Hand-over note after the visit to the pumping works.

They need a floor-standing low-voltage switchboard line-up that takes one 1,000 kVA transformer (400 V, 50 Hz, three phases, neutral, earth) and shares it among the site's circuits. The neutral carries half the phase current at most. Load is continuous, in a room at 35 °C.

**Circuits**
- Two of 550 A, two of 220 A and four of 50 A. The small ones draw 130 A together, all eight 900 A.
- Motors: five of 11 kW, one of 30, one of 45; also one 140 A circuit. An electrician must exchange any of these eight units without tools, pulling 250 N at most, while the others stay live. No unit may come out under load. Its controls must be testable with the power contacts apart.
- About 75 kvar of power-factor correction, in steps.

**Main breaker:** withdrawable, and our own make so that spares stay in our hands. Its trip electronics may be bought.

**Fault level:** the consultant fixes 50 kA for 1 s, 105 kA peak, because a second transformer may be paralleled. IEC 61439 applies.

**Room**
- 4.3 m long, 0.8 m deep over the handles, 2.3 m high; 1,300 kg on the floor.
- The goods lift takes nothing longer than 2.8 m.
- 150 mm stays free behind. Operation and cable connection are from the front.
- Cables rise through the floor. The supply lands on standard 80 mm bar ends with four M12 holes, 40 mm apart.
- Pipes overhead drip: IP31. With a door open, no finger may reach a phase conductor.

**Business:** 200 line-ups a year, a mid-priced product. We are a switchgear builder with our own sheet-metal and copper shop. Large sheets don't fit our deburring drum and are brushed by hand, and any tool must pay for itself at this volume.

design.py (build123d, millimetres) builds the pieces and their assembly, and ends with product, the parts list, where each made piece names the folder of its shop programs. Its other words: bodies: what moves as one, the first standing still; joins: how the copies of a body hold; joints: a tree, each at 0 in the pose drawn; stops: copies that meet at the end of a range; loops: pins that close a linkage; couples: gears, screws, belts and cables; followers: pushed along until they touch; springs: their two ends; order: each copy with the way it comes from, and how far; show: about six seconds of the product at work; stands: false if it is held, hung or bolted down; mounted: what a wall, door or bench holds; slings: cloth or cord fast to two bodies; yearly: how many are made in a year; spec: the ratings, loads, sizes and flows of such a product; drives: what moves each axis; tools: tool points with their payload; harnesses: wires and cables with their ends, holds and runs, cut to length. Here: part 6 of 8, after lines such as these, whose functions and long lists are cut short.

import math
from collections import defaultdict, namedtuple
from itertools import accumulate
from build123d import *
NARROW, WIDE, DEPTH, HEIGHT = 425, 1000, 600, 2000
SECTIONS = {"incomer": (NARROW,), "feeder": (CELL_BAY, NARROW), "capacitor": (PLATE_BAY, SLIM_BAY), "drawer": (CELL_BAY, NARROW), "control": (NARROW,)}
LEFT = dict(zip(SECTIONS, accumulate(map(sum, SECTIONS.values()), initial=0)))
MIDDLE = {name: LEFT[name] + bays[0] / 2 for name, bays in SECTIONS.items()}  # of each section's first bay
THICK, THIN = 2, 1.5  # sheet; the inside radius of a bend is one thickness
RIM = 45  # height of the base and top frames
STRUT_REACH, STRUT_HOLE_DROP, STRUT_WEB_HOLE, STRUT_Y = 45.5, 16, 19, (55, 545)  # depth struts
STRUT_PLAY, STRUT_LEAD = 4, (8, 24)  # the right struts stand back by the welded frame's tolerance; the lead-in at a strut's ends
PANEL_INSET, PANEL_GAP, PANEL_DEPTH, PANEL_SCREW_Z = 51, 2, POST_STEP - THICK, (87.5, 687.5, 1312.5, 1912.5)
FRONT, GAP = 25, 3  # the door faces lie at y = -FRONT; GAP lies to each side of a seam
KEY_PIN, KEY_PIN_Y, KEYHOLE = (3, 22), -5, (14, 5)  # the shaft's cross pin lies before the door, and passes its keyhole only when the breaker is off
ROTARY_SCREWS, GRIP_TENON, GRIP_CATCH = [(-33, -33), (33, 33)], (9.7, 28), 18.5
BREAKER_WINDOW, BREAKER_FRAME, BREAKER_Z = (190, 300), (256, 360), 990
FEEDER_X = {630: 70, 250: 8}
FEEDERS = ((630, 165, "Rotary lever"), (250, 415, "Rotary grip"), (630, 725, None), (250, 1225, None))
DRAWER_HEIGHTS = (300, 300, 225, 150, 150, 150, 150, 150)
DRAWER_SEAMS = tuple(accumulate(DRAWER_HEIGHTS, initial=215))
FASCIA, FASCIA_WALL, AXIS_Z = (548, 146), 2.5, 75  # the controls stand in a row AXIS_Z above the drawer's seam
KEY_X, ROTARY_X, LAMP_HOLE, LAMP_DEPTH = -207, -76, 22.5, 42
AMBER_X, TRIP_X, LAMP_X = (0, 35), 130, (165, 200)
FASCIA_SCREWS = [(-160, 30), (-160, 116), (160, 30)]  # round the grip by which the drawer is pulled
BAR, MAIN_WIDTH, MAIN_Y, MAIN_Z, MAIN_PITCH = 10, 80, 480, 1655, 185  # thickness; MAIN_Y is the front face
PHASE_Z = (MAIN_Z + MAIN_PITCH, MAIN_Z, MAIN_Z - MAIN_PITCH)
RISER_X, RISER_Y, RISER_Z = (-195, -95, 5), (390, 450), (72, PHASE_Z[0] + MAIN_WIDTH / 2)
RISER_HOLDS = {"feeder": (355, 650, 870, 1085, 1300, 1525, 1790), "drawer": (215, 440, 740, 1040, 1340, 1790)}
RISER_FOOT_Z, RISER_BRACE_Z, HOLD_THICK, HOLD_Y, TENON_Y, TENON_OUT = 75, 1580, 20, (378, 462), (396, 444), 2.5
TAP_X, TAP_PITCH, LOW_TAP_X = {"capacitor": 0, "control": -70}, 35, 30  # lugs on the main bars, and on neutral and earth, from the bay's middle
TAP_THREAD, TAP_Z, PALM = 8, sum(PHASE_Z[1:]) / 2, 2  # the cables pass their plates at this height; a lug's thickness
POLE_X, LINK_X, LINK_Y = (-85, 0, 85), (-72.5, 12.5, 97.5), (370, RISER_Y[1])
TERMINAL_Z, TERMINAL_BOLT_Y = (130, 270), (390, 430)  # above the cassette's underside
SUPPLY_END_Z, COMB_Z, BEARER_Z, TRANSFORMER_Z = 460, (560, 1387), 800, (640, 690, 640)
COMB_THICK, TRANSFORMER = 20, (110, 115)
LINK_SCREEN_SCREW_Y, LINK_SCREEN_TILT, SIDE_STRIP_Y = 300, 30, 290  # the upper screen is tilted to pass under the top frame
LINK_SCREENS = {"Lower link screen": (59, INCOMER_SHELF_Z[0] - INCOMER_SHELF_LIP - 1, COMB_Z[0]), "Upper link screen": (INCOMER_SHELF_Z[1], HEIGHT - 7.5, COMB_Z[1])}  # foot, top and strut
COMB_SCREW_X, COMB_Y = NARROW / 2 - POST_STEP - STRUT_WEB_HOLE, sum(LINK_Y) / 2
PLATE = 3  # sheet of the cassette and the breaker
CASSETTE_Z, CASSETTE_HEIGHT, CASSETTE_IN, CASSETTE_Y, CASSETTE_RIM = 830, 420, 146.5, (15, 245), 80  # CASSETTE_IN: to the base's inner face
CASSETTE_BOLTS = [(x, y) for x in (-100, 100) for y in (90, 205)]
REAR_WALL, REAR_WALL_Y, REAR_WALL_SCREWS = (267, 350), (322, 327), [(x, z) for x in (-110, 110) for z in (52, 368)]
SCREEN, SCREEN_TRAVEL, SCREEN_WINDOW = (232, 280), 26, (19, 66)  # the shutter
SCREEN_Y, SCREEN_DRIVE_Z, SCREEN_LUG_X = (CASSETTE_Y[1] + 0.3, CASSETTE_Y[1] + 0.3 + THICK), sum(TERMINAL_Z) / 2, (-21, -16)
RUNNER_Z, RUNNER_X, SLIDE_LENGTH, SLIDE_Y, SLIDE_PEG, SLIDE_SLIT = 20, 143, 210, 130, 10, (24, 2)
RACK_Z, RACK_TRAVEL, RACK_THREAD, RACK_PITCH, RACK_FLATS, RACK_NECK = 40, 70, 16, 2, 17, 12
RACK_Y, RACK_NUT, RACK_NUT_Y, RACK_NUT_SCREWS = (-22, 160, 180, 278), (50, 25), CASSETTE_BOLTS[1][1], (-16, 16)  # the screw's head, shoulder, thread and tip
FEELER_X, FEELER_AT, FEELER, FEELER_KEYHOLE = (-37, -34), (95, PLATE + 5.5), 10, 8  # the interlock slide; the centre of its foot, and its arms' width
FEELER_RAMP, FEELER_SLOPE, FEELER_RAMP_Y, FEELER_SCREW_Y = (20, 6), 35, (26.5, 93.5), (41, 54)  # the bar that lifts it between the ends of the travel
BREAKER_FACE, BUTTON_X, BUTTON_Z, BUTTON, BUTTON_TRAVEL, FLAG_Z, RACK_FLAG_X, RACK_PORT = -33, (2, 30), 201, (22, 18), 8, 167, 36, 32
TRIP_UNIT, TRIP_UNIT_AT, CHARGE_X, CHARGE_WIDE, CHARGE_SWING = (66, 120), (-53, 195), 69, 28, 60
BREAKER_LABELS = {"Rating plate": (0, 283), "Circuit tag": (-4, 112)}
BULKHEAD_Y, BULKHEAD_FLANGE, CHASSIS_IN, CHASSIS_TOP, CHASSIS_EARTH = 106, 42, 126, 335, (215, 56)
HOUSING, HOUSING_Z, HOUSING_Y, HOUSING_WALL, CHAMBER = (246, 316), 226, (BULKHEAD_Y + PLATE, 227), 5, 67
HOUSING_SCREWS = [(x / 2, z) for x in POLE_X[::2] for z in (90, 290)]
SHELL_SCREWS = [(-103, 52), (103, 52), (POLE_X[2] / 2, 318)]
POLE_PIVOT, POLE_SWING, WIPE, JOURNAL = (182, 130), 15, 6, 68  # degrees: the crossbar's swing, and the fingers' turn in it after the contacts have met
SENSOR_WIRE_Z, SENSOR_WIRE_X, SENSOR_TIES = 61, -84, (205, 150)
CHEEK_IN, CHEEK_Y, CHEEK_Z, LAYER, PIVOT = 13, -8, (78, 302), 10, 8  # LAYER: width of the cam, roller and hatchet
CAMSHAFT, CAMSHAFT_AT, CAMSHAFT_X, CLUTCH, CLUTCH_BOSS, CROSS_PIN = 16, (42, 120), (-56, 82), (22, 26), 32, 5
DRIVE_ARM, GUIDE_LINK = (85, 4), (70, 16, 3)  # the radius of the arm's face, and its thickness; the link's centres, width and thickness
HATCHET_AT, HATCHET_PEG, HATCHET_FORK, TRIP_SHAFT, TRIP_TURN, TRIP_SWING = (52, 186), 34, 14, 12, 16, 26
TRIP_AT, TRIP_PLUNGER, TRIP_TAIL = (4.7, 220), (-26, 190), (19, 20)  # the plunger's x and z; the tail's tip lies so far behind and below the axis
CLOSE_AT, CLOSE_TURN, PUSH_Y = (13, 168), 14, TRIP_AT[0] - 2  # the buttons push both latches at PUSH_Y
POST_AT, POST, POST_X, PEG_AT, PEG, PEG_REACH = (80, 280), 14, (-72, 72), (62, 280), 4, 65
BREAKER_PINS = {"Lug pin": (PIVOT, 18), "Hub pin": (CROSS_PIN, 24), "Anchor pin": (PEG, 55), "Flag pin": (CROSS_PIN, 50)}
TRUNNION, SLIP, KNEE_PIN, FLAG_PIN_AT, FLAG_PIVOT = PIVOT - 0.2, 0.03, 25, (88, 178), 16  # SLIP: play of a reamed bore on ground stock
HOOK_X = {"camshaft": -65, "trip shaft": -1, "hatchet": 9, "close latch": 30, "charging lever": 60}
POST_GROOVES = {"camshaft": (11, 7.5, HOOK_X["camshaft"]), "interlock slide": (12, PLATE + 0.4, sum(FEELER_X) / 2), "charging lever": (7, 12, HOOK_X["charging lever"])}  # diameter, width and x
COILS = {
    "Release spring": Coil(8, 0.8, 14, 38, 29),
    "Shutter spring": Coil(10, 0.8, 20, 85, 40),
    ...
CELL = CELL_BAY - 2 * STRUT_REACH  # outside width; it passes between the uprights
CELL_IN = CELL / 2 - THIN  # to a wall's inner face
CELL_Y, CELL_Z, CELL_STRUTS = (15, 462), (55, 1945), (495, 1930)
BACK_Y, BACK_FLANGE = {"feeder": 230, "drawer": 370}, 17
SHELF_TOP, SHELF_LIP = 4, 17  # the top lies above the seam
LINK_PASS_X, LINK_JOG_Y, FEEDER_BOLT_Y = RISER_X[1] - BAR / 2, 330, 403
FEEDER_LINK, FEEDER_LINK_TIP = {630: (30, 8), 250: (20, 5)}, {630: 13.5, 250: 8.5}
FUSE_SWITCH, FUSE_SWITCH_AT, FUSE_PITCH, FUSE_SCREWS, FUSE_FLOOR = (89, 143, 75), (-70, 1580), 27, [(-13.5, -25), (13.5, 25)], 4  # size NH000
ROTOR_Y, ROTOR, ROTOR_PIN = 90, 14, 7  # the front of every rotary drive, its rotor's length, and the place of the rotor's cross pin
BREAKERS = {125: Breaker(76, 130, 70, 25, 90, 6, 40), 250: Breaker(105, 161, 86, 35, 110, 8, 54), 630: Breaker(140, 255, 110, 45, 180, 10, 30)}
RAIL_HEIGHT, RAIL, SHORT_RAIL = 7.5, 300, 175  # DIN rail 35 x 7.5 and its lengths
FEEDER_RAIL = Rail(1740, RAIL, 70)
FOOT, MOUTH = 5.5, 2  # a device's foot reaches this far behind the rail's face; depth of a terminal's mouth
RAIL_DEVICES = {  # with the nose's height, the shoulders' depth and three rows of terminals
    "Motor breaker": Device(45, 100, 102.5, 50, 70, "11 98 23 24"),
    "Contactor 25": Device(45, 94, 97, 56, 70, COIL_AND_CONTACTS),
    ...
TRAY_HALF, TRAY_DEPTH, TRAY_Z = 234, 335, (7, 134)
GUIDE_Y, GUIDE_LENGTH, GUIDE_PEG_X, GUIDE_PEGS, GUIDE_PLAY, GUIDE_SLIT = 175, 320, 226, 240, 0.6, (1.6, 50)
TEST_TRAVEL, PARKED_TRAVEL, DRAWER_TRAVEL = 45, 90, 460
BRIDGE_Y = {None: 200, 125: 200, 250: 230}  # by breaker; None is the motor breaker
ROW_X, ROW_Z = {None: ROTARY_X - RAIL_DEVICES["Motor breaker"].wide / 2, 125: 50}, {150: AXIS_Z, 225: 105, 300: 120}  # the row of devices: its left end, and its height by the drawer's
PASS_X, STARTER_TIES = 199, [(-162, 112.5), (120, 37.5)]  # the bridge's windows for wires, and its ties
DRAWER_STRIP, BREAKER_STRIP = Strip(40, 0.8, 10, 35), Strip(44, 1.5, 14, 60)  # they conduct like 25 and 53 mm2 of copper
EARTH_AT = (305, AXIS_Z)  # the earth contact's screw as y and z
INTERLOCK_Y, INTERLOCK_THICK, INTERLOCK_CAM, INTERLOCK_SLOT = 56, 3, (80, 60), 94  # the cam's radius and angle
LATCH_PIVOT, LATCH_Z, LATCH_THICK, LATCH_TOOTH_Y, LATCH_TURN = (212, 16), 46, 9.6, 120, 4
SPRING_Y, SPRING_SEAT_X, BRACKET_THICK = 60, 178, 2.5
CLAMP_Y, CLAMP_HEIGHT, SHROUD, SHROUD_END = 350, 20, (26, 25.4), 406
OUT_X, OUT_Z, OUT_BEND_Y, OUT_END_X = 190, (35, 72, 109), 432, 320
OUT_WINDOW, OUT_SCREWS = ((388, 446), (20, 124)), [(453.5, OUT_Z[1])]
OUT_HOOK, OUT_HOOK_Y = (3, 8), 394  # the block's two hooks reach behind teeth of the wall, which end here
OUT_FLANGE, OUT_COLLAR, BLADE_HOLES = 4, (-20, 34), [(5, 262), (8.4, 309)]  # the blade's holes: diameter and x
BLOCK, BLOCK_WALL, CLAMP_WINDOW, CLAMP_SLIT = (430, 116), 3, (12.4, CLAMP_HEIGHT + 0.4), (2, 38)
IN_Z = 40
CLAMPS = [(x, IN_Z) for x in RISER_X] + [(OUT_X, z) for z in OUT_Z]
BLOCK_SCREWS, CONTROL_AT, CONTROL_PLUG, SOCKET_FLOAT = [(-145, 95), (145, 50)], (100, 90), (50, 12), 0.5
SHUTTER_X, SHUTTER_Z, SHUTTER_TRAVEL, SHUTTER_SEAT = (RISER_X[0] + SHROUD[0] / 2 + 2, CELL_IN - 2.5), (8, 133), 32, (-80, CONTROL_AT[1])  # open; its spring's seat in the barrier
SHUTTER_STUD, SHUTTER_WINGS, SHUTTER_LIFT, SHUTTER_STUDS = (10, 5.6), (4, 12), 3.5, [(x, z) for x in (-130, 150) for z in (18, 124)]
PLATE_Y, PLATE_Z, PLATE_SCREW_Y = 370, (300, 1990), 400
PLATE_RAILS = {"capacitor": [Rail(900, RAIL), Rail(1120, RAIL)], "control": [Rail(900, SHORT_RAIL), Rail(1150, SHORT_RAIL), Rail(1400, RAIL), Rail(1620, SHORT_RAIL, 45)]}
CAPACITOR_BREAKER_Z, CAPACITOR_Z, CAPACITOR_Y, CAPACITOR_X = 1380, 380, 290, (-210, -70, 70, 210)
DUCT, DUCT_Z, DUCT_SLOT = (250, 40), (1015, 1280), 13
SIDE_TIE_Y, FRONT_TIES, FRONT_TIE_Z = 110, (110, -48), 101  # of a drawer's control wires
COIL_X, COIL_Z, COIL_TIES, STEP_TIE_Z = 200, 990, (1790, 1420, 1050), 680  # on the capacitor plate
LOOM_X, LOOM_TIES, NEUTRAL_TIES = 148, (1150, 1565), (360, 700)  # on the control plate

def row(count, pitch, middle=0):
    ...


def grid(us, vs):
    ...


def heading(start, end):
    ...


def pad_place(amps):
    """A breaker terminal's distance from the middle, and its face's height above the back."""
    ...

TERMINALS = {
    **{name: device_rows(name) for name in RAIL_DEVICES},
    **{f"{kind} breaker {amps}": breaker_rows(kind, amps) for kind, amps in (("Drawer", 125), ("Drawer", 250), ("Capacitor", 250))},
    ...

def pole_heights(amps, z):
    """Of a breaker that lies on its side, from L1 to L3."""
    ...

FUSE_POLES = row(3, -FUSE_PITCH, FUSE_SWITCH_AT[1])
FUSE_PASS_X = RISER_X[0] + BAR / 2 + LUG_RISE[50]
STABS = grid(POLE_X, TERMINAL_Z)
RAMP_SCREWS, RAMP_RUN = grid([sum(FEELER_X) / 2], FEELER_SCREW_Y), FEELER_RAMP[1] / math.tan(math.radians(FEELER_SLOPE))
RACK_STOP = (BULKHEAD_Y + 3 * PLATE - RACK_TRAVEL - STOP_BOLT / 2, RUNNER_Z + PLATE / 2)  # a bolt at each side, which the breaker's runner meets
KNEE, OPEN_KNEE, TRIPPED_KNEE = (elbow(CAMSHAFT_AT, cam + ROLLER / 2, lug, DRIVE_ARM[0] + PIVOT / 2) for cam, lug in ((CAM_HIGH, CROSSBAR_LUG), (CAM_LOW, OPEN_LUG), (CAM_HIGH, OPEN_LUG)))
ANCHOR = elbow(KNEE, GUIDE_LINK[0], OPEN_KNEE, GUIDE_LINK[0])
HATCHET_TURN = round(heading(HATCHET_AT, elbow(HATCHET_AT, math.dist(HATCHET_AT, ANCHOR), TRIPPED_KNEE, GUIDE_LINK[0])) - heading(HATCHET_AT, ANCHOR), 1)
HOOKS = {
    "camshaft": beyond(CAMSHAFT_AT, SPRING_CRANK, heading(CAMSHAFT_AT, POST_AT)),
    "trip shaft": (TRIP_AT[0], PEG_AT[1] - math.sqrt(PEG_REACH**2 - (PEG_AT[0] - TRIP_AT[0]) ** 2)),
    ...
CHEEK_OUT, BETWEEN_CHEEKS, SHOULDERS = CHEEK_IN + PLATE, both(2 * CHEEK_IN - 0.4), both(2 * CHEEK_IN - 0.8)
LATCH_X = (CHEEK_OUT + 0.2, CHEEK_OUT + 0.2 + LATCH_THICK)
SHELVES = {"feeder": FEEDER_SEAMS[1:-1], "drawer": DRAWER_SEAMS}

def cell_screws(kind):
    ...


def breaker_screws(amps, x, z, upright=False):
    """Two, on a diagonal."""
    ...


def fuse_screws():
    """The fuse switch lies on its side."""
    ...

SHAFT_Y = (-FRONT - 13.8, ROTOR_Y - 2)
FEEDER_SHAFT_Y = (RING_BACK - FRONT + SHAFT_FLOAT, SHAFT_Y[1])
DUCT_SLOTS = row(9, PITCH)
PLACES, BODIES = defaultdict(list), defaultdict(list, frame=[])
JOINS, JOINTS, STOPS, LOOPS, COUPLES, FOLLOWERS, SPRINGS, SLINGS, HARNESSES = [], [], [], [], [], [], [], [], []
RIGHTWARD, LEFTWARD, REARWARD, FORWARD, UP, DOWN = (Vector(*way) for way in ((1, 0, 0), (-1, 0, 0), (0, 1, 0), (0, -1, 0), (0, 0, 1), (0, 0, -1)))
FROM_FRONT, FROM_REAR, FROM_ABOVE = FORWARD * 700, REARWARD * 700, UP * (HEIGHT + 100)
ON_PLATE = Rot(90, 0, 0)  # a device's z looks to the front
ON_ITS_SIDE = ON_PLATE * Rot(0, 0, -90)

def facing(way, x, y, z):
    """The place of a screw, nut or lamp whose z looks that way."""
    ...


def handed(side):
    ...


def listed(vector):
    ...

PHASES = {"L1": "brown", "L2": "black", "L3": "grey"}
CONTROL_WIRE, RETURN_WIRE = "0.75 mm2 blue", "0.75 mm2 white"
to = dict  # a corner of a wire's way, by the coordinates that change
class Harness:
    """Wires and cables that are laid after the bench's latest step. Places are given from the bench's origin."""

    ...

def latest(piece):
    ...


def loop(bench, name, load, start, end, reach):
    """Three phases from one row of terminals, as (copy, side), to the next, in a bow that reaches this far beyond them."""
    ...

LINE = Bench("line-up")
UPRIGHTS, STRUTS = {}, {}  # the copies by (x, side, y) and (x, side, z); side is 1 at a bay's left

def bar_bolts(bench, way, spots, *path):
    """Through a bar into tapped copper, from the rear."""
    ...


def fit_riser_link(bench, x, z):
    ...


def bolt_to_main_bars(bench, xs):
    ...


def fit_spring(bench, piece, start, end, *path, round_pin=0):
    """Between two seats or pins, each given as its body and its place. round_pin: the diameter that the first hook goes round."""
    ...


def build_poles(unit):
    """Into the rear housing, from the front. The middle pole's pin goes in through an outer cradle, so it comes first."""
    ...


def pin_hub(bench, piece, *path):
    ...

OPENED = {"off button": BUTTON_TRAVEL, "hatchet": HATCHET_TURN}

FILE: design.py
def build_mechanism(breaker):
    """Laid out between the cheeks; cranks, latches and springs follow from outside."""
    unit, left, right = breaker.aside("breaker mechanism"), LEFTWARD * 250, RIGHTWARD * 250
    unit.put("Hatchet", Pos(0, *HATCHET_AT), body="hatchet")
    links = [unit.put("Guide link", Pos(side * (CHEEK_IN - 0.4 - GUIDE_LINK[2] / 2), *ANCHOR) * Rot(heading(ANCHOR, KNEE), 0, 0), right * side, body="guide links") for side in (1, -1)]
    roller = unit.put("Cam roller", facing(RIGHTWARD, 0, *KNEE), REARWARD * 100, body="guide links")
    pin = unit.put("Knee pin", facing(LEFTWARD, 0, *KNEE), left, body="guide links", press=links)
    shaft = unit.aside("camshaft", "camshaft")
    shaft.put("Camshaft", Pos(0, *CAMSHAFT_AT))
    cam = pin_hub(shaft, "Closing cam", left)
    unit.take(shaft, DOWN * 100)
    trip = unit.put("Trip shaft", Pos(0, *TRIP_AT), FORWARD * 100, body="trip shaft")
    unit.put("Right cheek", Pos(), right)
    unit.put("Spring post", facing(RIGHTWARD, 0, *POST_AT), left)
    side = unit.aside("left cheek")
    cheek = side.put("Left cheek", Pos())
    boss = side.put("Clutch boss", facing(LEFTWARD, -CHEEK_OUT, *CAMSHAFT_AT), left, weld=[cheek])
    side.put("Roller clutch", Pos(-CHEEK_IN - CLUTCH[1] / 2, *CAMSHAFT_AT), left, press=[boss])
    unit.take(side, left)
    unit.put("Anchor pin", facing(RIGHTWARD, -CHEEK_OUT, *PEG_AT), right, press=[cheek, "Right cheek-1"])
    feeler = unit.put("Interlock slide", Pos(), DOWN * FEELER_KEYHOLE, left, body="interlock slide")
    pin_hub(unit, "Spring crank", left)
    disc = pin_hub(unit, "Stop disc", right)
    latch, charged, flag = (unit.put(piece, Pos(0, *CLOSE_AT), way, body=piece.lower()) for piece, way in (("Close latch", right), ("Spring flag", right), ("Position flag", FORWARD * 200)))
    for piece, way in (("Flag pivot", RIGHTWARD), ("Release pivot", LEFTWARD)):
        unit.fasten(piece, way, [(way.X * CHEEK_OUT, *CLOSE_AT)], draw=250)
    handle = unit.aside("charging lever", "charging lever")
    lever = handle.put("Charging lever", Pos(CHARGE_X, *CAMSHAFT_AT) * Plane.YZ.location)
    handle.put("Roller clutch", Pos(CHARGE_X, *CAMSHAFT_AT), right, press=[lever])
    unit.take(handle, right)
    for body, x in HOOK_X.items():
        piece = {"camshaft": "Closing spring", "charging lever": "Lever spring"}.get(body, "Latch spring")
        at, d = (POST_AT, POST_GROOVES[body][0]) if body in POST_GROOVES else (PEG_AT, PEG)
        fit_spring(unit, piece, ("racking", (x, *at)), (body, (x, *HOOKS[body])), left if body == "camshaft" else (UP + FORWARD) * 200, round_pin=d)

    def hinge(name, on, at, span=(), stops=(), x=0, way=RIGHTWARD, **more):
        unit.joint(name, "hinge", on, (x, *at), way, span, stops, **more)

    hinge("charging lever", "racking", CAMSHAFT_AT, (0, CHARGE_SWING), [(lever, "Breaker chassis-1"), (lever, "Breaker fascia-1")], CHARGE_X)
    hinge("camshaft", "racking", CAMSHAFT_AT, after={**OPENED, "on button": BUTTON_TRAVEL})
    hinge("close latch", "racking", CLOSE_AT, (0, CLOSE_TURN + 1), [(latch, disc)], sum(LATCH_X) / 2, LEFTWARD)
    hinge("trip shaft", "racking", TRIP_AT, (0, TRIP_SWING))
    hinge("hatchet", "racking", HATCHET_AT, (0, HATCHET_TURN), after={"off button": BUTTON_TRAVEL}, holds_by=["Hatchet-1", trip])
    hinge("guide links", "hatchet", ANCHOR, (-73, 0))
    hinge("position flag", "racking", CLOSE_AT, (-22, 0), x=-sum(LATCH_X) / 2)
    hinge("spring flag", "racking", CLOSE_AT, (-18, 2), x=CHEEK_OUT + FLAG_PIVOT - 3)
    unit.joint("interlock slide", "slide", "racking", (sum(FEELER_X) / 2, *CAMSHAFT_AT), UP, (0, FEELER_RAMP[1]), [(feeler, "Breaker fascia-1")])
    chain = (
        ("interlock slide", feeler, "Interlock ramp-1", -1), ("trip shaft", trip, "Breaker button-1", "Trip plunger-1", feeler, -1), ("close latch", latch, "Breaker button-2", -1),
        ("guide links", roller, cam, -1), ("crossbar", "Drive arm-1", pin, 1), ("spring flag", charged, disc, 1),
    )
    FOLLOWERS[:0] = [{"joint": joint, "between": pair, "toward": way} for joint, *pair, way in chain]
    COUPLES.append({"follows": "position flag", "drive": "crossbar", "ratio": -1.41, "between": [flag, "Flag pin-1"]})  # the pin in the fork, at the mean ratio of their radii
    return unit


def fit_breaker_face(unit):
    front = unit.aside("breaker fascia")
    shell = front.put("Breaker fascia", Pos())
    for name, x, first in zip(("off button", "on button"), BUTTON_X, ({}, {"after": OPENED})):
        button_copy = front.put("Breaker button", Pos(x, 0, BUTTON_Z), REARWARD * 200, body=name)
        front.joint(name, "slide", "racking", (x, BREAKER_FACE + 7, BUTTON_Z), REARWARD, (0, BUTTON_TRAVEL), [(button_copy, shell), (button_copy, "Right cheek-1")], holds_by="hand", **first)
    relay, _ = front.step([front.copy("Trip unit", Pos(TRIP_UNIT_AT[0], BREAKER_FACE, TRIP_UNIT_AT[1])), front.copy("Trip plunger", Pos(TRIP_PLUNGER[0], 0, TRIP_PLUNGER[1]), "trip plunger")], FORWARD * 100)
    front.joint("trip plunger", "slide", "racking", (TRIP_PLUNGER[0], BREAKER_FACE + 26, TRIP_PLUNGER[1]), REARWARD, (0, BUTTON_TRAVEL))
    JOINS.append([relay, shell, "snap"])
    for piece, (x, z) in BREAKER_LABELS.items():
        front.put(piece, Pos(x, BREAKER_FACE, z), FORWARD * 20, glue=[shell])
    unit.take(front, FORWARD * 200)
    unit.fasten("Chassis screw", FORWARD, [(x, BULKHEAD_Y - PLATE, z) for x, z in SHELL_SCREWS], draw=200)


def wire_sensors(unit):
    """Under the poles, along the chassis and through the bulkhead."""
    harness, x, z = Harness(unit, "breaker sensors"), 3.5 - CHASSIS_IN, SENSOR_WIRE_Z
    relay, sensors = harness.terminals("Trip unit-1", "rear"), [harness.terminals(f"Current sensor-{k}", "bottom") for k in (1, 2, 3)]
    rear, front = (harness.hold((x, y, z), REARWARD, "Breaker chassis-1") for y in SENSOR_TIES)
    harness.run(relay, to(y=16), to(x=SENSOR_WIRE_X - 4), to(y=4, z=140), to(x=SENSOR_WIRE_X, z=z - 6), to(y=HOUSING_Y[0] + 14), to(x=x, z=z), front, rear, cover="sleeve")
    harness.spur([rear, to(y=sensors[0].at.Y)], (0, sensors[0].at.Y, z), RIGHTWARD, sensors, bend=19)
    ends = [(f"SENSOR {phase} {pin}", colour if pin == "S1" else "white", sensor.pins[pin]) for (phase, colour), sensor in zip(PHASES.items(), sensors) for pin in sensor.pins]
    for (net, colour, pin), inlet in zip(ends, relay.pins.values()):
        harness.wire(net, f"0.5 mm2 {colour}", 0.4, pin, inlet)


def build_air_breaker(bay):
    unit = bay.aside("air breaker", "racking")
    unit.joint("racking", "slide", "frame", (0, POLE_PIVOT[0], RUNNER_Z), FORWARD, (0, RACK_TRAVEL), [("Breaker chassis-1", "Cassette base-1")])
    build_poles(unit)
    chassis = unit.aside("breaker chassis")
    chassis.put("Breaker chassis", Pos())
    screw = chassis.put("Racking screw", Plane((0, 0, RACK_Z), UP, REARWARD).location, UP * RACK_FLATS, FORWARD * 300, body="racking screw")
    chassis.put("Breaker earth contact", Pos(CHASSIS_IN + PLATE, *CHASSIS_EARTH) * handed(-1), RIGHTWARD * 50)
    chassis.fasten("Chassis screw", RIGHTWARD, [(CHASSIS_IN + PLATE + BREAKER_STRIP.thick, *CHASSIS_EARTH)])
    unit.take(chassis, FORWARD * 300)
    unit.take(build_mechanism(unit), FORWARD * 300)
    unit.fasten("Housing screw", REARWARD, [(x, HOUSING_Y[1], z) for x, z in HOUSING_SCREWS], draw=200)
    unit.put("Flag pin", facing(RIGHTWARD, -BREAKER_PINS["Flag pin"][1] / 2, *FLAG_PIN_AT), RIGHTWARD * 200, body="crossbar", press=["Drive arm-1", "Drive arm-2"])
    fit_breaker_face(unit)
    wire_sensors(unit)
    unit.joint("racking screw", "hinge", "racking", (0, BULKHEAD_Y, RACK_Z), FORWARD, (0, 360 * RACK_TRAVEL / RACK_PITCH), after=OPENED)
    COUPLES.append({"follows": "racking", "drive": "racking screw", "ratio": RACK_PITCH / 360, "between": ["Racking nut-1", screw]})
    return unit


def build_cassette(bay):
    """With the air breaker in it."""
    unit, wall, near = bay.aside("cassette"), bay.aside("cassette back"), FORWARD * 250
    base = unit.put("Cassette base", Pos())
    sides = [unit.put("Cassette side", Pos(side * (CASSETTE_IN + 1.5 * PLATE), 0, CASSETTE_HEIGHT / 2), RIGHTWARD * side * 20, weld=[base]) for side in (1, -1)]
    unit.put("Cassette hood", Pos(0, 0, CASSETTE_HEIGHT), UP * 100, weld=sides)
    for side in (1, -1):
        unit.put("Cassette rail", Pos(side * CASSETTE_IN, SLIDE_Y, RACK_STOP[1]) * Rot(0, 0, 90 - 90 * side), LEFTWARD * side * 20, near, snap=[base])
    unit.put("Racking nut", Pos(0, RACK_NUT_Y, RACK_Z), near)
    unit.fasten("Bolt M8x20", DOWN, [(x, RACK_NUT_Y, 0) for x in RACK_NUT_SCREWS], draw=30)
    back = wall.put("Cassette back", Pos())
    for x, z in STABS:
        terminal = wall.put("Cassette terminal", Pos(x, 0, z), REARWARD * 100, overmould=[back])
        wall.put("Finger cluster", Pos(x, 0, z), near, snap=[terminal])
    shutter = wall.put("Cassette shutter", Pos(0, SCREEN_Y[0], 0), near, body="cassette shutter")
    seats = [(x, sum(SCREEN_Y) / 2, SCREEN_DRIVE_Z) for x in (SCREEN_LUG_X[0], SCREEN_LUG_X[0] - COILS["Shutter spring"].fitted)]
    fit_spring(wall, "Shutter spring", *zip(("frame", "cassette shutter"), seats), near)
    unit.take(wall, REARWARD * 50)
    unit.fasten("Comb screw", FORWARD, [(x, CASSETTE_Y[1] - PLATE, z) for x, z in REAR_WALL_SCREWS], draw=300)
    unit.take(build_air_breaker(bay), FORWARD * 350)
    unit.put("Interlock ramp", Pos(0, 0, PLATE), near)
    unit.fasten("Ramp screw", DOWN, [(*spot, 0) for spot in RAMP_SCREWS])
    for way in (RIGHTWARD, LEFTWARD):
        stop = unit.fasten("Bolt M8x12", way, [(way.X * (CASSETTE_IN + PLATE), *RACK_STOP)])
        STOPS.append({"joint": "racking", "at": RACK_TRAVEL, "between": ["Breaker chassis-1", *stop]})
    unit.joint("cassette shutter", "slide", "frame", seats[0], LEFTWARD, (-1, SCREEN_TRAVEL), [(shutter, back)] * 2)
    FOLLOWERS.append({"joint": "cassette shutter", "between": [shutter, "Rear housing-1"], "toward": 1})
    return unit


def fit_combs():
    """The upper one is lifted in where the main bars will run."""
    bay = LINE.at(MIDDLE["incomer"])
    for z in (*COMB_Z, BEARER_Z):
        turn = Pos(0, 0, COMB_THICK) * Rot(180, 0, 0) if z < CASSETTE_Z else Pos()  # those of the supply links open to the rear
        bay.put("Link comb", Pos(0, COMB_Y, z) * turn, UP * 28, LEFTWARD * NARROW)
        for side in (1, -1):
            bay.fasten("Comb screw", UP, [(side * COMB_SCREW_X, COMB_Y, z + COMB_THICK)], LEFTWARD * side * 30, FROM_FRONT, draw=44)


def fit_incomer():
    bay = LINE.at(MIDDLE["incomer"])
    unit = bay.at(z=CASSETTE_Z)
    unit.take(build_cassette(unit), UP * 10, FROM_FRONT)
    unit.fasten("Chassis screw", DOWN, [(x, y, -THICK) for x, y in CASSETTE_BOLTS], FROM_FRONT, draw=50)
    for k, (x, z) in reversed(list(enumerate(zip(LINK_X, PHASE_Z)))):
        lower, upper = bay.aside(f"supply link {k + 1}"), bay.aside(f"incomer link {k + 1}")
        link = lower.put("Supply link", Pos(x, LINK_Y[0], SUPPLY_END_Z))
        lower.put("Current transformer", Pos(x, COMB_Y, TRANSFORMER_Z[k]), DOWN * 350, clamp=[link])
        bay.take(lower, FROM_REAR)
        upper.put(f"Incomer link L{k + 1}", Pos(x, LINK_Y[0], CASSETTE_Z + TERMINAL_Z[1] - 35))
        fit_riser_link(upper, x, z)
        bay.take(upper, FORWARD * 10, UP * 350, LEFTWARD * 15, FROM_ABOVE)
    for y in TERMINAL_BOLT_Y:
        bar_bolts(unit, RIGHTWARD, [(x + BAR / 2, y, z) for x, z in grid(LINK_X, TERMINAL_Z)])
    bolt_to_main_bars(bay, LINK_X)
    for piece, (foot, _, strut) in LINK_SCREENS.items():
        tilted = {"turn": {"at": bay.point(0, LINK_SCREEN_SCREW_Y - 40, foot), "axis": listed(RIGHTWARD), "angle": LINK_SCREEN_TILT}}
        bay.step([bay.copy(piece, Pos(0, 0, foot))], FROM_FRONT, **(tilted if foot > BREAKER_Z else {}))
        for side in (1, -1):
            bay.fasten("Frame screw", LEFTWARD * side, [(side * (NARROW / 2 - STRUT_REACH - THICK), LINK_SCREEN_SCREW_Y, strut - STRUT_HOLE_DROP)], FROM_FRONT, draw=40)


def build_cell(kind, rails=()):
    """Back, shelves and walls are welded, except for the drawer barrier's right flange, which lies by the riser supports. Gives the cell and its rails."""
    cell = LINE.at(MIDDLE[kind]).aside(kind + " cell")
    name, y, way = kind.capitalize(), sum(RISER_Y) / 2, (RIGHTWARD * (TENON_OUT + THICK), FROM_REAR)
    back = cell.put("Feeder plate" if kind == "feeder" else "Drawer barrier", Pos(0, BACK_Y[kind], 0))
    welded = weld_rails(cell, back, BACK_Y[kind], rails)
    shelves = cell.put_all(name + " shelf", [Pos(0, 0, z + SHELF_TOP) for z in SHELVES[kind]], FORWARD * 50, weld=[back])
    cell.put(name + " left wall", Pos(-CELL_IN, 0, 0), LEFTWARD * 50, weld=[back, *shelves])
    cell.put("Riser foot", Pos(0, y, RISER_FOOT_Z), *way)
    cell.put_all("Riser support", [Pos(0, y, z) for z in RISER_HOLDS[kind]], *way)
    if kind == "drawer":
        cell.put("Riser brace", Pos(0, y, RISER_BRACE_Z), *way)
    cell.put(name + " right wall", Pos(CELL_IN, 0, 0), RIGHTWARD * 50, weld=shelves + [back] * (kind == "feeder"))
    for x, z in zip(RISER_X, PHASE_Z):
        cell.put(name + " riser", Pos(x, RISER_Y[0], RISER_Z[0]), FROM_ABOVE)
        fit_riser_link(cell, x, z)
    return cell, welded


def screw_to_struts(bay, half, sheet, spots, way, draw):
    """Tight at the left, floating on shoulder screws at the right."""
    bay.fasten("Frame screw", RIGHTWARD, [(sheet - half, *spot) for spot in spots], way, draw=draw)
    bay.fasten("Panel screw", LEFTWARD, [(half + STRUT_PLAY - PANEL_DEPTH, *spot) for spot in spots], way, draw=draw)


def slide_in(cell, kind):
    bay = LINE.at(MIDDLE[kind])
    bay.take(cell, RIGHTWARD * STRUT_PLAY / 2, FROM_FRONT)
    screw_to_struts(bay, CELL / 2, THIN, cell_screws(kind), FROM_FRONT, 25)
    bolt_to_main_bars(bay, RISER_X)
    return bay


def fit_breaker(bench, kind, amps, x, y, z, rotor_body=None, upright=False, out=FROM_FRONT, slide=()):
    """A moulded-case breaker with its back at y; gives its copies, from the case to the rotor."""
    piece, place = f"{kind} breaker {amps}", Pos(x, y, z) * (ON_PLATE if upright else ON_ITS_SIDE)
    names = [bench.copy(piece, place)]
    if piece not in TERMINALS:
        names.append(bench.copy(piece + " pads", place))
    if rotor_body:
        names.append(bench.copy(piece + " rotor", Pos(x, ROTOR_Y, z) * Rot(0, -TRIPPED.get(rotor_body, 0), 0), rotor_body))
    bench.step(names, *slide, out)
    bench.fasten(f"Breaker screw {amps}", FORWARD, [(u, y - BREAKERS[amps].deep, v) for u, v in breaker_screws(amps, x, z, upright)], out, draw=BREAKERS[amps].deep + 12)
    return names


TRIPPED = {"drawer 1 switch": 45}


def slide_on(bench, rail, start, left, y, z, devices):
    """The row begins at x = left. Each piece slides on from x = start, beyond the rail's left end, and its clip grips the rail; terminals stand between end clamps. Gives the devices."""
    ends, fitted = ["End clamp"] * ("Terminal strip" in devices), []
    pieces = [*ends, *devices, *ends]
    widths = [RAIL_DEVICES[piece].wide for piece in pieces]
    for piece, wide, edge in reversed(list(zip(pieces, widths, accumulate(widths, initial=left - widths[0] * len(ends))))):
        x = edge + wide / 2
        names = [bench.copy(piece, Pos(x, y - RAIL_HEIGHT + FOOT, z) * ON_PLATE)]
        if piece == "Motor breaker":
            names.append(bench.copy("Motor breaker rotor", Pos(x, ROTOR_Y, z), bench.body + " switch"))
        bench.step(names, RIGHTWARD * (start - x), FROM_FRONT if bench.body == "frame" else UP * 200)
        if piece != "Terminal strip":
            JOINS.append([names[0], rail, "clamp"])
        if piece != "End clamp":
            fitted.insert(0, names[0])
    return fitted


def weld_rails(bench, plate, y, rails):
    """Spot welded to the bare plate."""
    return [bench.put("Device rail" if rail.long == RAIL else "Short device rail", Pos(rail.x, y, rail.z) * ON_PLATE, FORWARD * 50, weld=[plate]) for rail in rails]


def fill_rail(bench, y, copy, rail, devices):
    widths = [RAIL_DEVICES[piece].wide for piece in devices]
    return slide_on(bench, copy, rail.x - (rail.long + max(widths)) / 2 - 3, rail.x - sum(widths) / 2, y, rail.z, devices)


def fit_comb(bench, y, rail, breakers):
    place = Pos(rail.x, y - RAIL_HEIGHT + FOOT, rail.z) * ON_PLATE * Pos(TERMINALS["Miniature breaker"]["bottom"].at) * Rot(180, 0, 0)
    return bench.put("Comb busbar", place, DOWN * 15, FROM_FRONT, clamp=breakers)


def lug_bolts(bench, face, spots, *path, piece="Bolt M8x12"):
    bench.fasten(piece, face, [Vector(spot) + face * PALM for spot in spots], *path, draw=13)

def wire_small_feeders(cell, comb):
    """The fuses limit the bars' 50 kA to what the small breakers can break, and the load to what the comb carries."""
    y, load = BACK_Y["feeder"], (50, 150)
    fuses = cell.put("Fuse switch", Pos(FUSE_SWITCH_AT[0], y, FUSE_SWITCH_AT[1]) * ON_ITS_SIDE, FROM_FRONT)
    cell.fasten("Frame screw", FORWARD, [(x, y - FUSE_FLOOR, z) for x, z in fuse_screws()], draw=400)
    spots = [(x + BAR / 2, FEEDER_BOLT_Y, z) for x, z in zip(RISER_X, FUSE_POLES)]
    lug_bolts(cell, RIGHTWARD, spots, FROM_REAR)
    harness = Harness(cell, "feeder fuses")
    lugs, poles = [harness.lug(f"Feeder riser-{k}", spot, RIGHTWARD, FORWARD, load[0]) for k, spot in enumerate(spots, 1)], harness.poles(fuses, "line")
    for lug, pole in zip(lugs, poles):
        harness.run(lug, to(y=315), to(x=FUSE_PASS_X), pole)
    harness.phases("", load, lugs, poles)
    harness = Harness(cell, "small feeders")
    poles = harness.poles(fuses, "load"), harness.poles(comb, "top")
    for ends in zip(*poles):
        harness.run(*ends)
    harness.phases("small feeders", load, *poles)


def fit_feeders():
    (cell, (rail,)), y = build_cell("feeder", [FEEDER_RAIL]), BACK_Y["feeder"]
    for k, (amps, z, grip) in enumerate(FEEDERS):
        x, (reach, high), d, t = FEEDER_X[amps], pad_place(amps), BREAKERS[amps].screw, FEEDER_LINK[amps][1]
        body = grip and f"feeder {k + 1} shaft"
        for phase, pole in enumerate(pole_heights(amps, z), 1):
            cell.put(f"Feeder link {amps} L{phase}", Pos(x - reach, y - high, pole), FROM_FRONT)
        taps = [Vector(riser, FEEDER_BOLT_Y, pole) for riser, pole in zip(RISER_X, pole_heights(amps, z))]
        cell.fasten(f"Bolt M{d}x20", LEFTWARD, [tap + LEFTWARD * (BAR / 2 + t) for tap in taps], FROM_REAR, draw=21)
        parts = fit_breaker(cell, "Rotary" if grip else "Toggle", amps, x, y, z, body, slide=[RIGHTWARD * 30])
        cell.fasten(f"Terminal screw {amps}", FORWARD, [(x - reach, y - high - t, pole) for pole in pole_heights(amps, z)], draw=400)
        if grip:
            shaft = cell.put("Feeder shaft", Pos(x, FEEDER_SHAFT_Y[0], z), FROM_FRONT, body=body, press=[parts[-1]])
            cell.put("Interlock pin", Pos(x, ROTOR_Y - ROTOR_PIN, z - KEY_PIN[1] / 2), UP * 30, FROM_FRONT, body=body, press=[shaft])
            cell.joint(body, "hinge", "frame", (x, ROTOR_Y, z), FORWARD, (0, 90), holds_by=[parts[-1], parts[0]])
    breakers = fill_rail(cell, y, rail, FEEDER_RAIL, ["Miniature breaker"] * 4)
    wire_small_feeders(cell, fit_comb(cell, y, FEEDER_RAIL, breakers))
    column = slide_in(cell, "feeder")
    for amps, z, _ in FEEDERS:
        column.put(f"Link cover {amps}", Pos(0, y, z), FROM_FRONT, snap=["Feeder plate-1"])


def fit_rotary(bench, x, y, z, grip, name, *inside, **more):
    """A rotary handle on a panel whose face lies at y, and its joint. inside: the way by which its screws come. Gives the ring."""
    at, turned_by = Pos(x, y, z), TRIPPED.get(name, 0)
    wall = FASCIA_WALL if name.startswith("drawer") else THICK
    ring = bench.put("Rotary ring", at * Rot(0, -turned_by, 0), FORWARD * 100, body=name)
    plate = bench.put("Rotary plate", at, FORWARD * 100)
    bench.fasten("Rotary screw", REARWARD, [(x + u, y + wall, z + v) for u, v in ROTARY_SCREWS], *inside, draw=60)
    bench.put(grip, at * Rot(0, -turned_by, 0), FORWARD * 100, body=name, snap=[ring])
    bench.joint(name, "hinge", bench.body, (x, y - 10.5, z), FORWARD, (-turned_by, 90 - turned_by), [(ring, plate)] * 2, **more)
    return ring


def fit_lock(bench, piece, x, z, panel, insert, name, axis=REARWARD):
    """The housing of a quarter-turn lock snaps into the panel, over its insert."""
    housing = bench.put(piece, Pos(x, -FRONT, z), FORWARD * 100, snap=[panel])
    bench.joint(name, "hinge", bench.body, (x, 10 - FRONT, z), axis, (0, 90), holds_by=[insert, housing])


Drawer = namedtuple("Drawer", "fascia grip amps devices lamps load")  # amps: of its moulded-case breaker; load: mm2 and amperes of its wires
STARTER_LAMPS = [*(("Amber lamp", x) for x in AMBER_X), *zip(("Green lamp", "Red lamp"), LAMP_X)]
DRAWERS = [  # from the lowest
    Drawer("Feeder fascia", "Rotary lever", 250, [], [("Red lamp", TRIP_X), *zip(("Red lamp", "Green lamp"), LAMP_X)], (50, 160)),
    Drawer("Button fascia", "Rotary grip", 125, ["Contactor 95", "Large overload relay"], list(zip(("Start", "Stop"), LAMP_X)), (25, 85)),
    Drawer("Starter fascia", "Rotary knob", 125, ["Contactor 65", "Large overload relay"], STARTER_LAMPS, (16, 55)),
    *[Drawer("Starter fascia", "Rotary knob", None, ["Motor breaker", "Contactor 25", "Overload relay"], STARTER_LAMPS, (4, 22))] * 5,
]


def wire_incoming(unit, name, drawer, clamps, breaker):
    harness, y = Harness(unit, name + " incoming"), BRIDGE_Y[drawer.amps]
    welds = [harness.end(clamp, "weld", (x, CLAMP_Y, IN_Z), FORWARD) for clamp, x in zip(clamps, RISER_X)]
    if drawer.amps:
        poles = harness.poles(breaker, "bottom")
        starts = [(pole, to(x=-PASS_X)) for pole in poles]
    else:
        poles, (x, z) = [harness.terminals(breaker, "top")], STARTER_TIES[0]
        tie, fork = harness.hold((x, y - 6, z), LEFTWARD, latest("Starter bridge")), harness.hold((-PASS_X, y + 22, z), REARWARD)
        starts = [[harness.run(*poles, to(y=85), to(x=x + 36), to(y=tie.at.Y), tie, to(x=-PASS_X), fork, cover="ties")]] * 3
    for start, weld, lane in zip(starts, welds, row(3, -23, 303)):
        harness.run(*start, to(y=y + 42), to(x=weld.at.X, y=lane, z=IN_Z), weld)
    harness.phases("", drawer.load, welds, poles)


def wire_outgoing(unit, name, drawer, clamps, last):
    harness, y = Harness(unit, name + " outgoing"), BRIDGE_Y[drawer.amps]
    welds = [harness.end(clamp, "weld", (OUT_X, CLAMP_Y, z), FORWARD) for clamp, z in zip(clamps, OUT_Z)][::-1]
    if not drawer.devices:
        poles = harness.poles(last, "top")
        for pole, weld in zip(poles, welds):
            harness.run(pole, to(x=OUT_X), to(y=310, z=weld.at.Z), weld)
    elif drawer.amps:
        poles = [harness.terminals(last, "top")]
        harness.spur([*poles, to(z=poles[0].at.Z + 40), to(x=OUT_X, y=280)], (OUT_X, 280, 0), DOWN, welds, bend=25)
    else:
        poles, (x, z) = [harness.terminals(last, "bottom")], STARTER_TIES[1]
        tie, fork = harness.hold((x, y - 6, z), RIGHTWARD, latest("Starter bridge")), harness.hold((OUT_X, y + 22, z), REARWARD)
        harness.run(*poles, to(y=85), to(x=x - 45), to(y=tie.at.Y), tie, to(x=OUT_X), fork, cover="ties")
        for weld in welds:
            harness.run(fork, to(y=y + 42), to(y=290, z=weld.at.Z), weld)
    harness.phases(name, drawer.load, poles, welds)


def wire_starter(unit, name, drawer, breaker, contactor, relay):
    if drawer.amps:
        harness = Harness(unit, name + " contactor")
        a, b = harness.terminals(breaker, "top"), harness.terminals(contactor, "top")
        harness.run(a, to(x=a.at.X + 38), to(z=b.at.Z + 36), to(x=b.at.X, y=b.at.Y), b)
        harness.phases(name + " contactor", drawer.load, [a], [b])
        loop(unit, name + " relay", drawer.load, (contactor, "bottom"), (relay, "bottom"), 31)
    else:
        loop(unit, name + " contactor", drawer.load, (breaker, "bottom"), (contactor, "bottom"), 40)
        loop(unit, name + " relay", drawer.load, (contactor, "top"), (relay, "top"), 40)


def control_nets(number):
    """On the pins of a drawer's control plug."""
    return {"1": "+24V", "2": "0V", "3": f"RUN{number}", "4": f"ON{number}"}


def wire_controls(unit, number, devices, lamps):
    """RUN pulls the contactor in, or frees the buttons, only while the breaker is on; the breaker or the overload relay drops it. The lamps show tripped, overload, off and on."""
    harness, tray_copy = Harness(unit, f"drawer {number} control"), latest("Drawer tray")
    plus, minus, run, on = control_nets(number).values()
    panel = [harness.terminals(lamp, "rear") for lamp in lamps]
    first, second = ([end.pins[pin] for end in panel] for pin in "12")
    if len(devices) == 1:
        plug, (breaker,) = harness.terminals(latest("Control plug"), "front", "1 2 4"), (ends := [harness.terminals(*devices, "front")])
        nets = {
            plus: [plug.pins["1"], breaker.pins["11"]], minus: [plug.pins["2"], *second[::-1]], on: [plug.pins["4"], first[1], breaker.pins["14"]],
            f"TRIPPED{number}": [breaker.pins["98"], first[0]], f"OFF{number}": [breaker.pins["12"], first[2]],
        }
    elif len(lamps) == 2:
        plug = harness.terminals(latest("Control plug"), "front", "2 3 4")
        breaker, contactor, relay = ends = [harness.terminals(device, "front", pins) for device, pins in zip(devices, ("23 24", "A1 A2 13 14", "95 96"))]
        nets = {
            run: [plug.pins["3"], breaker.pins["23"]], f"CLOSED{number}": [breaker.pins["24"], first[1]],
            f"READY{number}": [second[1], first[0], contactor.pins["13"]], on: [plug.pins["4"], second[0], relay.pins["95"], contactor.pins["14"]],
            f"COIL{number}": [relay.pins["96"], contactor.pins["A1"]], minus: [plug.pins["2"], contactor.pins["A2"]],
        }
    else:
        plug = harness.terminals(latest("Control plug"), "front", "1 2 3 4")
        breaker, contactor, relay = ends = [harness.terminals(device, "front", pins) for device, pins in zip(devices, ("11 98 23 24", None, None))]
        nets = {
            plus: [plug.pins["1"], relay.pins["97"], contactor.pins["13"], breaker.pins["11"], contactor.pins["21"]], minus: [plug.pins["2"], *second[::-1], contactor.pins["A2"]],
            run: [plug.pins["3"], breaker.pins["23"]], f"CLOSED{number}": [breaker.pins["24"], relay.pins["95"]],
            f"COIL{number}": [relay.pins["96"], contactor.pins["A1"]], on: [plug.pins["4"], first[3], contactor.pins["14"]],
            f"TRIPPED{number}": [breaker.pins["98"], first[0]], f"OVERLOAD{number}": [relay.pins["98"], first[1]], f"OFF{number}": [contactor.pins["22"], first[2]],
        }
    for net, pins in nets.items():
        harness.wire(net, RETURN_WIRE if net == minus else CONTROL_WIRE, 0.3, *pins)
    y, side = THIN + 5, harness.hold((TRAY_HALF - THIN - 3.5, SIDE_TIE_Y, CONTROL_AT[1]), FORWARD, tray_copy)
    ties = [harness.hold((x, y, FRONT_TIE_Z), LEFTWARD, tray_copy) for x in FRONT_TIES if x > min(end.at.X for end in ends)]
    way = [plug, to(y=310), to(x=PASS_X + 17), to(y=170), to(x=side.at.X, y=140), side, to(y=60), to(y=y, z=FRONT_TIE_Z)]
    harness.spur(way, (0, y, FRONT_TIE_Z), LEFTWARD, [*panel, *ends], ties, lift=to(y=LAMP_DEPTH - FRONT + 15), bend=12, cover="ties")


def build_drawer(bay, number, high):
    panel, grip, amps, devices, lamps, _ = drawer = DRAWERS[number - 1]
    name = f"drawer {number}"
    switch, lock, release = name + " switch", name + " lock", name + " release"
    unit, chassis, rear, front = (bay.aside(name + part, name) for part in ("", " bridge", " contacts", " fascia"))
    px, py = LATCH_PIVOT
    y, switchgear, indicators = BRIDGE_Y[amps], [], []
    tray_copy = unit.put("Drawer tray", Pos())
    unit.put("Release bracket", Pos(px, py, LATCH_Z), UP * 150, weld=[tray_copy])
    carrier = chassis.put({None: "Starter bridge", 125: "Large starter bridge", 250: "Feeder bridge"}[amps], Pos(0, y, 0), weld=[tray_copy])
    if devices:
        rail = chassis.put("Short device rail", Pos(ROW_X[amps] - 20 + SHORT_RAIL / 2, y, ROW_Z[high]) * ON_PLATE, FORWARD * 50, weld=[carrier])
    unit.take(chassis, UP * 200)
    unit.put("Earth contact", Pos(-TRAY_HALF, *EARTH_AT), LEFTWARD * 50)
    unit.fasten("Short screw", LEFTWARD, [(-TRAY_HALF - DRAWER_STRIP.thick, *EARTH_AT)])
    if devices:
        switchgear = slide_on(unit, rail, ROW_X[amps] - 60, ROW_X[amps], y, ROW_Z[high], devices)
    if amps:
        switchgear.insert(0, fit_breaker(unit, "Drawer", amps, ROTARY_X, y, AXIS_Z, switch, out=UP * 200)[0])
    drive = BODIES[switch][0]

    shrouds = rear.put("Contact block", Pos(0, TRAY_DEPTH, 0))
    rear.put("Control plug", Pos(CONTROL_AT[0], TRAY_DEPTH, CONTROL_AT[1]), REARWARD * 150, snap=[shrouds])
    unit.take(rear, REARWARD * 50)
    unit.fasten("Moulding screw", REARWARD, [(x, TRAY_DEPTH + BLOCK_WALL, z) for x, z in BLOCK_SCREWS], draw=150)
    clamps = unit.put_all("Contact clamp", [Pos(x, CLAMP_Y, z) for x, z in CLAMPS], REARWARD * 150, snap=[shrouds])  # each follows its welded lead through the block
    wire_incoming(unit, name, drawer, clamps[:3], switchgear[0])
    if devices:
        wire_starter(unit, name, drawer, *switchgear)
    wire_outgoing(unit, name, drawer, clamps[3:], switchgear[-1])

    plate = unit.put(f"Drawer front {high}", Pos(), FORWARD * 50)
    lever = unit.put("Release lever", Pos(px, py, LATCH_Z + 0.2), LEFTWARD * 14, UP * 8, LEFTWARD * 8, FORWARD * 150, body=release)
    unit.fasten("Release pivot", UP, [(px, py, LATCH_Z)], draw=300)
    z = LATCH_Z + 5
    spring = unit.put("Release spring", facing(RIGHTWARD, SPRING_SEAT_X, SPRING_Y, z), UP * 300)
    SPRINGS.append({"copy": spring, "from": [name, unit.point(SPRING_SEAT_X, SPRING_Y, z)], "to": [release, unit.point(SPRING_SEAT_X + COILS["Release spring"].fitted, SPRING_Y, z)]})
    cam = unit.put("Interlock cam", Pos(ROTARY_X, INTERLOCK_Y, AXIS_Z) * Rot(0, -TRIPPED.get(switch, 0), 0), UP * 320, body=switch)
    unit.put("Switch shaft", Pos(ROTARY_X, SHAFT_Y[0], AXIS_Z) * Rot(0, -TRIPPED.get(switch, 0), 0), FORWARD * 150, body=switch, press=[drive, cam])

    unit.joint(name, "slide", "frame", (0, GUIDE_Y, TRAY_Z[0]), FORWARD, (0, DRAWER_TRAVEL), [(plate, UPRIGHTS[LEFT["drawer"], 1, 0])], comes_out=True, after={switch: 90 - TRIPPED.get(switch, 0), release: LATCH_TURN})
    unit.joint(release, "hinge", name, (px, py, z), UP, (0, LATCH_TURN), [(lever, tray_copy), (lever, plate)])
    moulding = front.put(panel, Pos(0, -FRONT, AXIS_Z))
    for piece, x in lamps:
        at = facing(FORWARD, x, -FRONT, AXIS_Z)
        if piece.endswith("lamp"):
            indicators.append(front.put(piece, at, FORWARD * 100, snap=[moulding]))
        else:
            pair = front.step([front.copy(piece + " button", at, piece.lower()), front.copy(piece + " barrel", at)], FORWARD * 100)
            indicators.append(pair[1])
            JOINS.append([pair[1], moulding, "snap"])
            front.joint(piece.lower(), "slide", name, (x, -FRONT - 8, AXIS_Z), REARWARD, (0, 4), [None, pair])
    fit_rotary(front, ROTARY_X, -FRONT, AXIS_Z, grip, switch, holds_by=[drive, switchgear[0]])
    unit.take(front, FORWARD * 100)
    unit.fasten("Moulding screw", REARWARD, [(x, THIN, z) for x, z in FASCIA_SCREWS], UP * 300, draw=35)
    insert = unit.put("Lock insert", Pos(KEY_X, -FRONT, AXIS_Z) * Rot(0, -90, 0), REARWARD * 32, UP * 300, body=lock)
    fit_lock(unit, "Drawer lock", KEY_X, AXIS_Z, moulding, insert, lock, FORWARD)  # it stands open; a quarter turn locks the drawer in
    wire_controls(unit, number, switchgear, indicators)
    return unit


def fit_drawers():
    (cell, _), seams, y = build_cell("drawer"), DRAWER_SEAMS[:-1], BACK_Y["drawer"]
    for k, seam in enumerate(seams, 1):
        cell.put_all("Guide rail", [Pos(side * GUIDE_PEG_X, GUIDE_Y, seam + SHELF_TOP) * Rot(0, 0, 90 - 90 * side) for side in (1, -1)], UP * 10, FROM_FRONT, snap=[f"Drawer shelf-{k}"])
        cell.put("Shutter", Pos(0, y, seam), UP * SHUTTER_LIFT, FORWARD * 12, LEFTWARD * 25, FROM_FRONT, body=f"shutter {k}")
        seats = [(SHUTTER_SEAT[0] - along, y - 0.5, seam + SHUTTER_SEAT[1]) for along in (0, COILS["Drawer shutter spring"].fitted)]
        fit_spring(cell, "Drawer shutter spring", *zip(("frame", f"shutter {k}"), seats), FROM_FRONT)
    cell.put_all("Control socket", [Pos(CONTROL_AT[0], y, seam + CONTROL_AT[1]) for seam in seams], FROM_FRONT, snap=["Drawer barrier-1"])
    column, drawers = slide_in(cell, "drawer"), []
    for k, (seam, high) in enumerate(zip(seams, DRAWER_HEIGHTS), 1):
        bay = column.at(z=seam)
        outgoing = bay.aside(f"outgoing block {k}")
        holder = outgoing.put("Outgoing block", Pos(CELL / 2, OUT_BEND_Y, OUT_Z[1]))
        outgoing.put_all("Outgoing blade", [Pos(OUT_X, RISER_Y[0], z) for z in OUT_Z], LEFTWARD * 150, overmould=[holder])
        bay.take(outgoing, REARWARD * OUT_HOOK[0], RIGHTWARD * 200, FROM_FRONT)
        bay.fasten("Moulding screw", RIGHTWARD, [(CELL / 2 + OUT_FLANGE, *spot) for spot in OUT_SCREWS], FROM_FRONT, draw=200)
        drawers.append(build_drawer(bay, k, high))
        bay.joint(f"shutter {k}", "slide", "frame", (SHUTTER_STUDS[0][0], y, SHUTTER_STUDS[0][1]), LEFTWARD, (-2, SHUTTER_TRAVEL), [(f"Shutter-{k}", "Drawer barrier-1")] * 2)
        FOLLOWERS.append({"joint": f"shutter {k}", "between": [f"Shutter-{k}", f"Contact block-{k}"], "toward": 1})
    column.take_all(drawers, FROM_FRONT)  # each switched off, with its release pressed


def tap_main_bars(bay, section, breaker, load):
    """Short-circuit-proof cables from the main bars to the section's breaker or fuses; their bolts come in from above."""
    spots = list(zip(row(3, TAP_PITCH, TAP_X[section]), [MAIN_Y] * 3, PHASE_Z))
    lug_bolts(bay, FORWARD, spots, FORWARD * 20, FROM_ABOVE)
    harness = Harness(bay, section + " tap")
    lugs = [harness.lug(f"Main bar {phase} long-1", spot, FORWARD, DOWN if spot[2] > TAP_Z else UP, load[0]) for phase, spot in zip(PHASES, spots)]
    poles, past_l2 = harness.poles(breaker, "top"), [to(z=PHASE_Z[0] - 70), to(y=MAIN_Y - 55, z=PHASE_Z[0] - 125)]
    for lug, pole, way in zip(lugs, poles, (past_l2, [], [])):
        harness.run(lug, *way, to(z=TAP_Z), to(x=pole.at.X, y=pole.at.Y), pole, cover="sleeve")
    harness.phases("", load, lugs, poles)


def mount_plate(bay, plate, section):
    bay.take(plate, RIGHTWARD * STRUT_PLAY / 2, DOWN * RIM, FROM_FRONT)
    screw_to_struts(bay, SECTIONS[section][0] / 2 - STRUT_REACH, THICK, grid([PLATE_SCREW_Y], [z - STRUT_HOLE_DROP for z in CELL_STRUTS]), FROM_ABOVE, 40)


def fit_capacitors():
    """Gives the steps' contactors."""
    bay, step_load = LINE.at(MIDDLE["capacitor"]), (10, 36)
    plate = bay.aside("capacitor plate")
    back = plate.put("Capacitor plate", Pos(0, PLATE_Y, 0))
    plate.put("Capacitor shelf", Pos(0, CAPACITOR_Y, CAPACITOR_Z), FROM_FRONT, weld=[back])
    rails = zip(weld_rails(plate, back, PLATE_Y, PLATE_RAILS["capacitor"]), PLATE_RAILS["capacitor"])
    contactors, breakers = (fill_rail(plate, PLATE_Y, *rail, [piece] * 4) for rail, piece in zip(rails, ("Capacitor contactor", "Miniature breaker")))
    main = fit_breaker(plate, "Capacitor", 250, 0, PLATE_Y, CAPACITOR_BREAKER_Z, upright=True)[0]
    cans = plate.put_all("Capacitor", [Pos(x, CAPACITOR_Y, CAPACITOR_Z) for x in CAPACITOR_X], UP * 25, FROM_FRONT)
    plate.fasten("Nut M12", DOWN, [(x, CAPACITOR_Y, CAPACITOR_Z - THICK) for x in CAPACITOR_X], draw=100)
    for k, (breaker, contactor, can, x) in enumerate(zip(breakers, contactors, cans, CAPACITOR_X), 1):
        harness = Harness(plate, f"step {k} breaker")
        poles = harness.poles(main, f"step {k}"), harness.poles(breaker, "top")
        for upper, lower in zip(*poles):
            harness.run(upper, upper.at + DOWN * 22, to(x=lower.at.X, z=(upper.at.Z + lower.at.Z) / 2), lower.at + UP * 22, lower)
        harness.phases("capacitor bank", (16, step_load[1]), *poles)
        harness = Harness(plate, f"step {k} contactor")
        upper, lower = harness.terminals(breaker, "bottom"), harness.terminals(contactor, "top")
        harness.run(upper, upper.at + DOWN * 30, lower.at + UP * 30, lower)
        harness.phases(f"step {k} contactor", step_load, [upper], [lower])
        harness = Harness(plate, f"step {k}")
        upper, lower, tie = harness.terminals(contactor, "bottom"), harness.terminals(can, "rear"), harness.hold((x, PLATE_Y - 7.5, STEP_TIE_Z), DOWN, back)
        harness.run(upper, to(z=upper.at.Z - 50), to(x=x, y=tie.at.Y, z=STEP_TIE_Z + 35), tie, to(z=lower.at.Z), lower, cover="ties")
        harness.phases(f"step {k}", step_load, [upper], [lower])
    mount_plate(bay, plate, "capacitor")
    tap_main_bars(bay, "capacitor", main, (50, 4 * step_load[1]))
    return contactors


def wire_auxiliaries(plate, protector, breaker, meter, supply, strip, ducts):
    """Meter and 24 V supply take phases, neutral and earth from the surge protector's own terminals, so that its leads add nothing to the voltage that they see."""
    harness, y = Harness(plate, "auxiliary supply"), PLATE_Y - 24
    rails, arrester = harness.terminals(strip, "top", "N3 PE1"), harness.terminals(protector, "bottom", "N1 N2 PE1 PE2")
    poles, volts, mains = harness.terminals(breaker, "bottom"), harness.terminals(meter, "bottom", "L1 L2 L3 N"), harness.terminals(supply, "top")
    tie, slot, (low, high) = harness.hold((-LOOM_X, PLATE_Y - 7, LOOM_TIES[0]), UP, "Control plate-1"), min(DUCT_SLOTS, key=lambda x: abs(x - rails.at.X)), DUCT_Z
    way = [rails, to(z=rails.at.Z + 25), to(x=slot, y=y, z=low - 35), to(z=low), to(x=-LOOM_X), to(z=low + 40), to(y=tie.at.Y, z=low + 90), tie]
    harness.duct([*way, to(z=high - 90), to(y=y, z=high - 40), to(z=high)], ducts[1], (0, y, high), RIGHTWARD, [arrester, poles, mains, volts])
    for (phase, colour), pin in zip(PHASES.items(), poles.pins.values()):
        harness.wire(phase + " auxiliary", "1.5 mm2 " + colour, 1, pin, volts.pins[phase], *[mains.pins["L"]] * (phase == "L1"))
    harness.wire("N", "10 mm2 blue", 0, rails.pins["N3"], arrester.pins["N1"])
    harness.wire("N", "1.5 mm2 blue", 1, arrester.pins["N2"], mains.pins["N"], volts.pins["N"])
    harness.wire("PE", "10 mm2 green-yellow", 0, rails.pins["PE1"], arrester.pins["PE1"])
    harness.wire("PE", "1.5 mm2 green-yellow", 0, arrester.pins["PE2"], mains.pins["PE"])
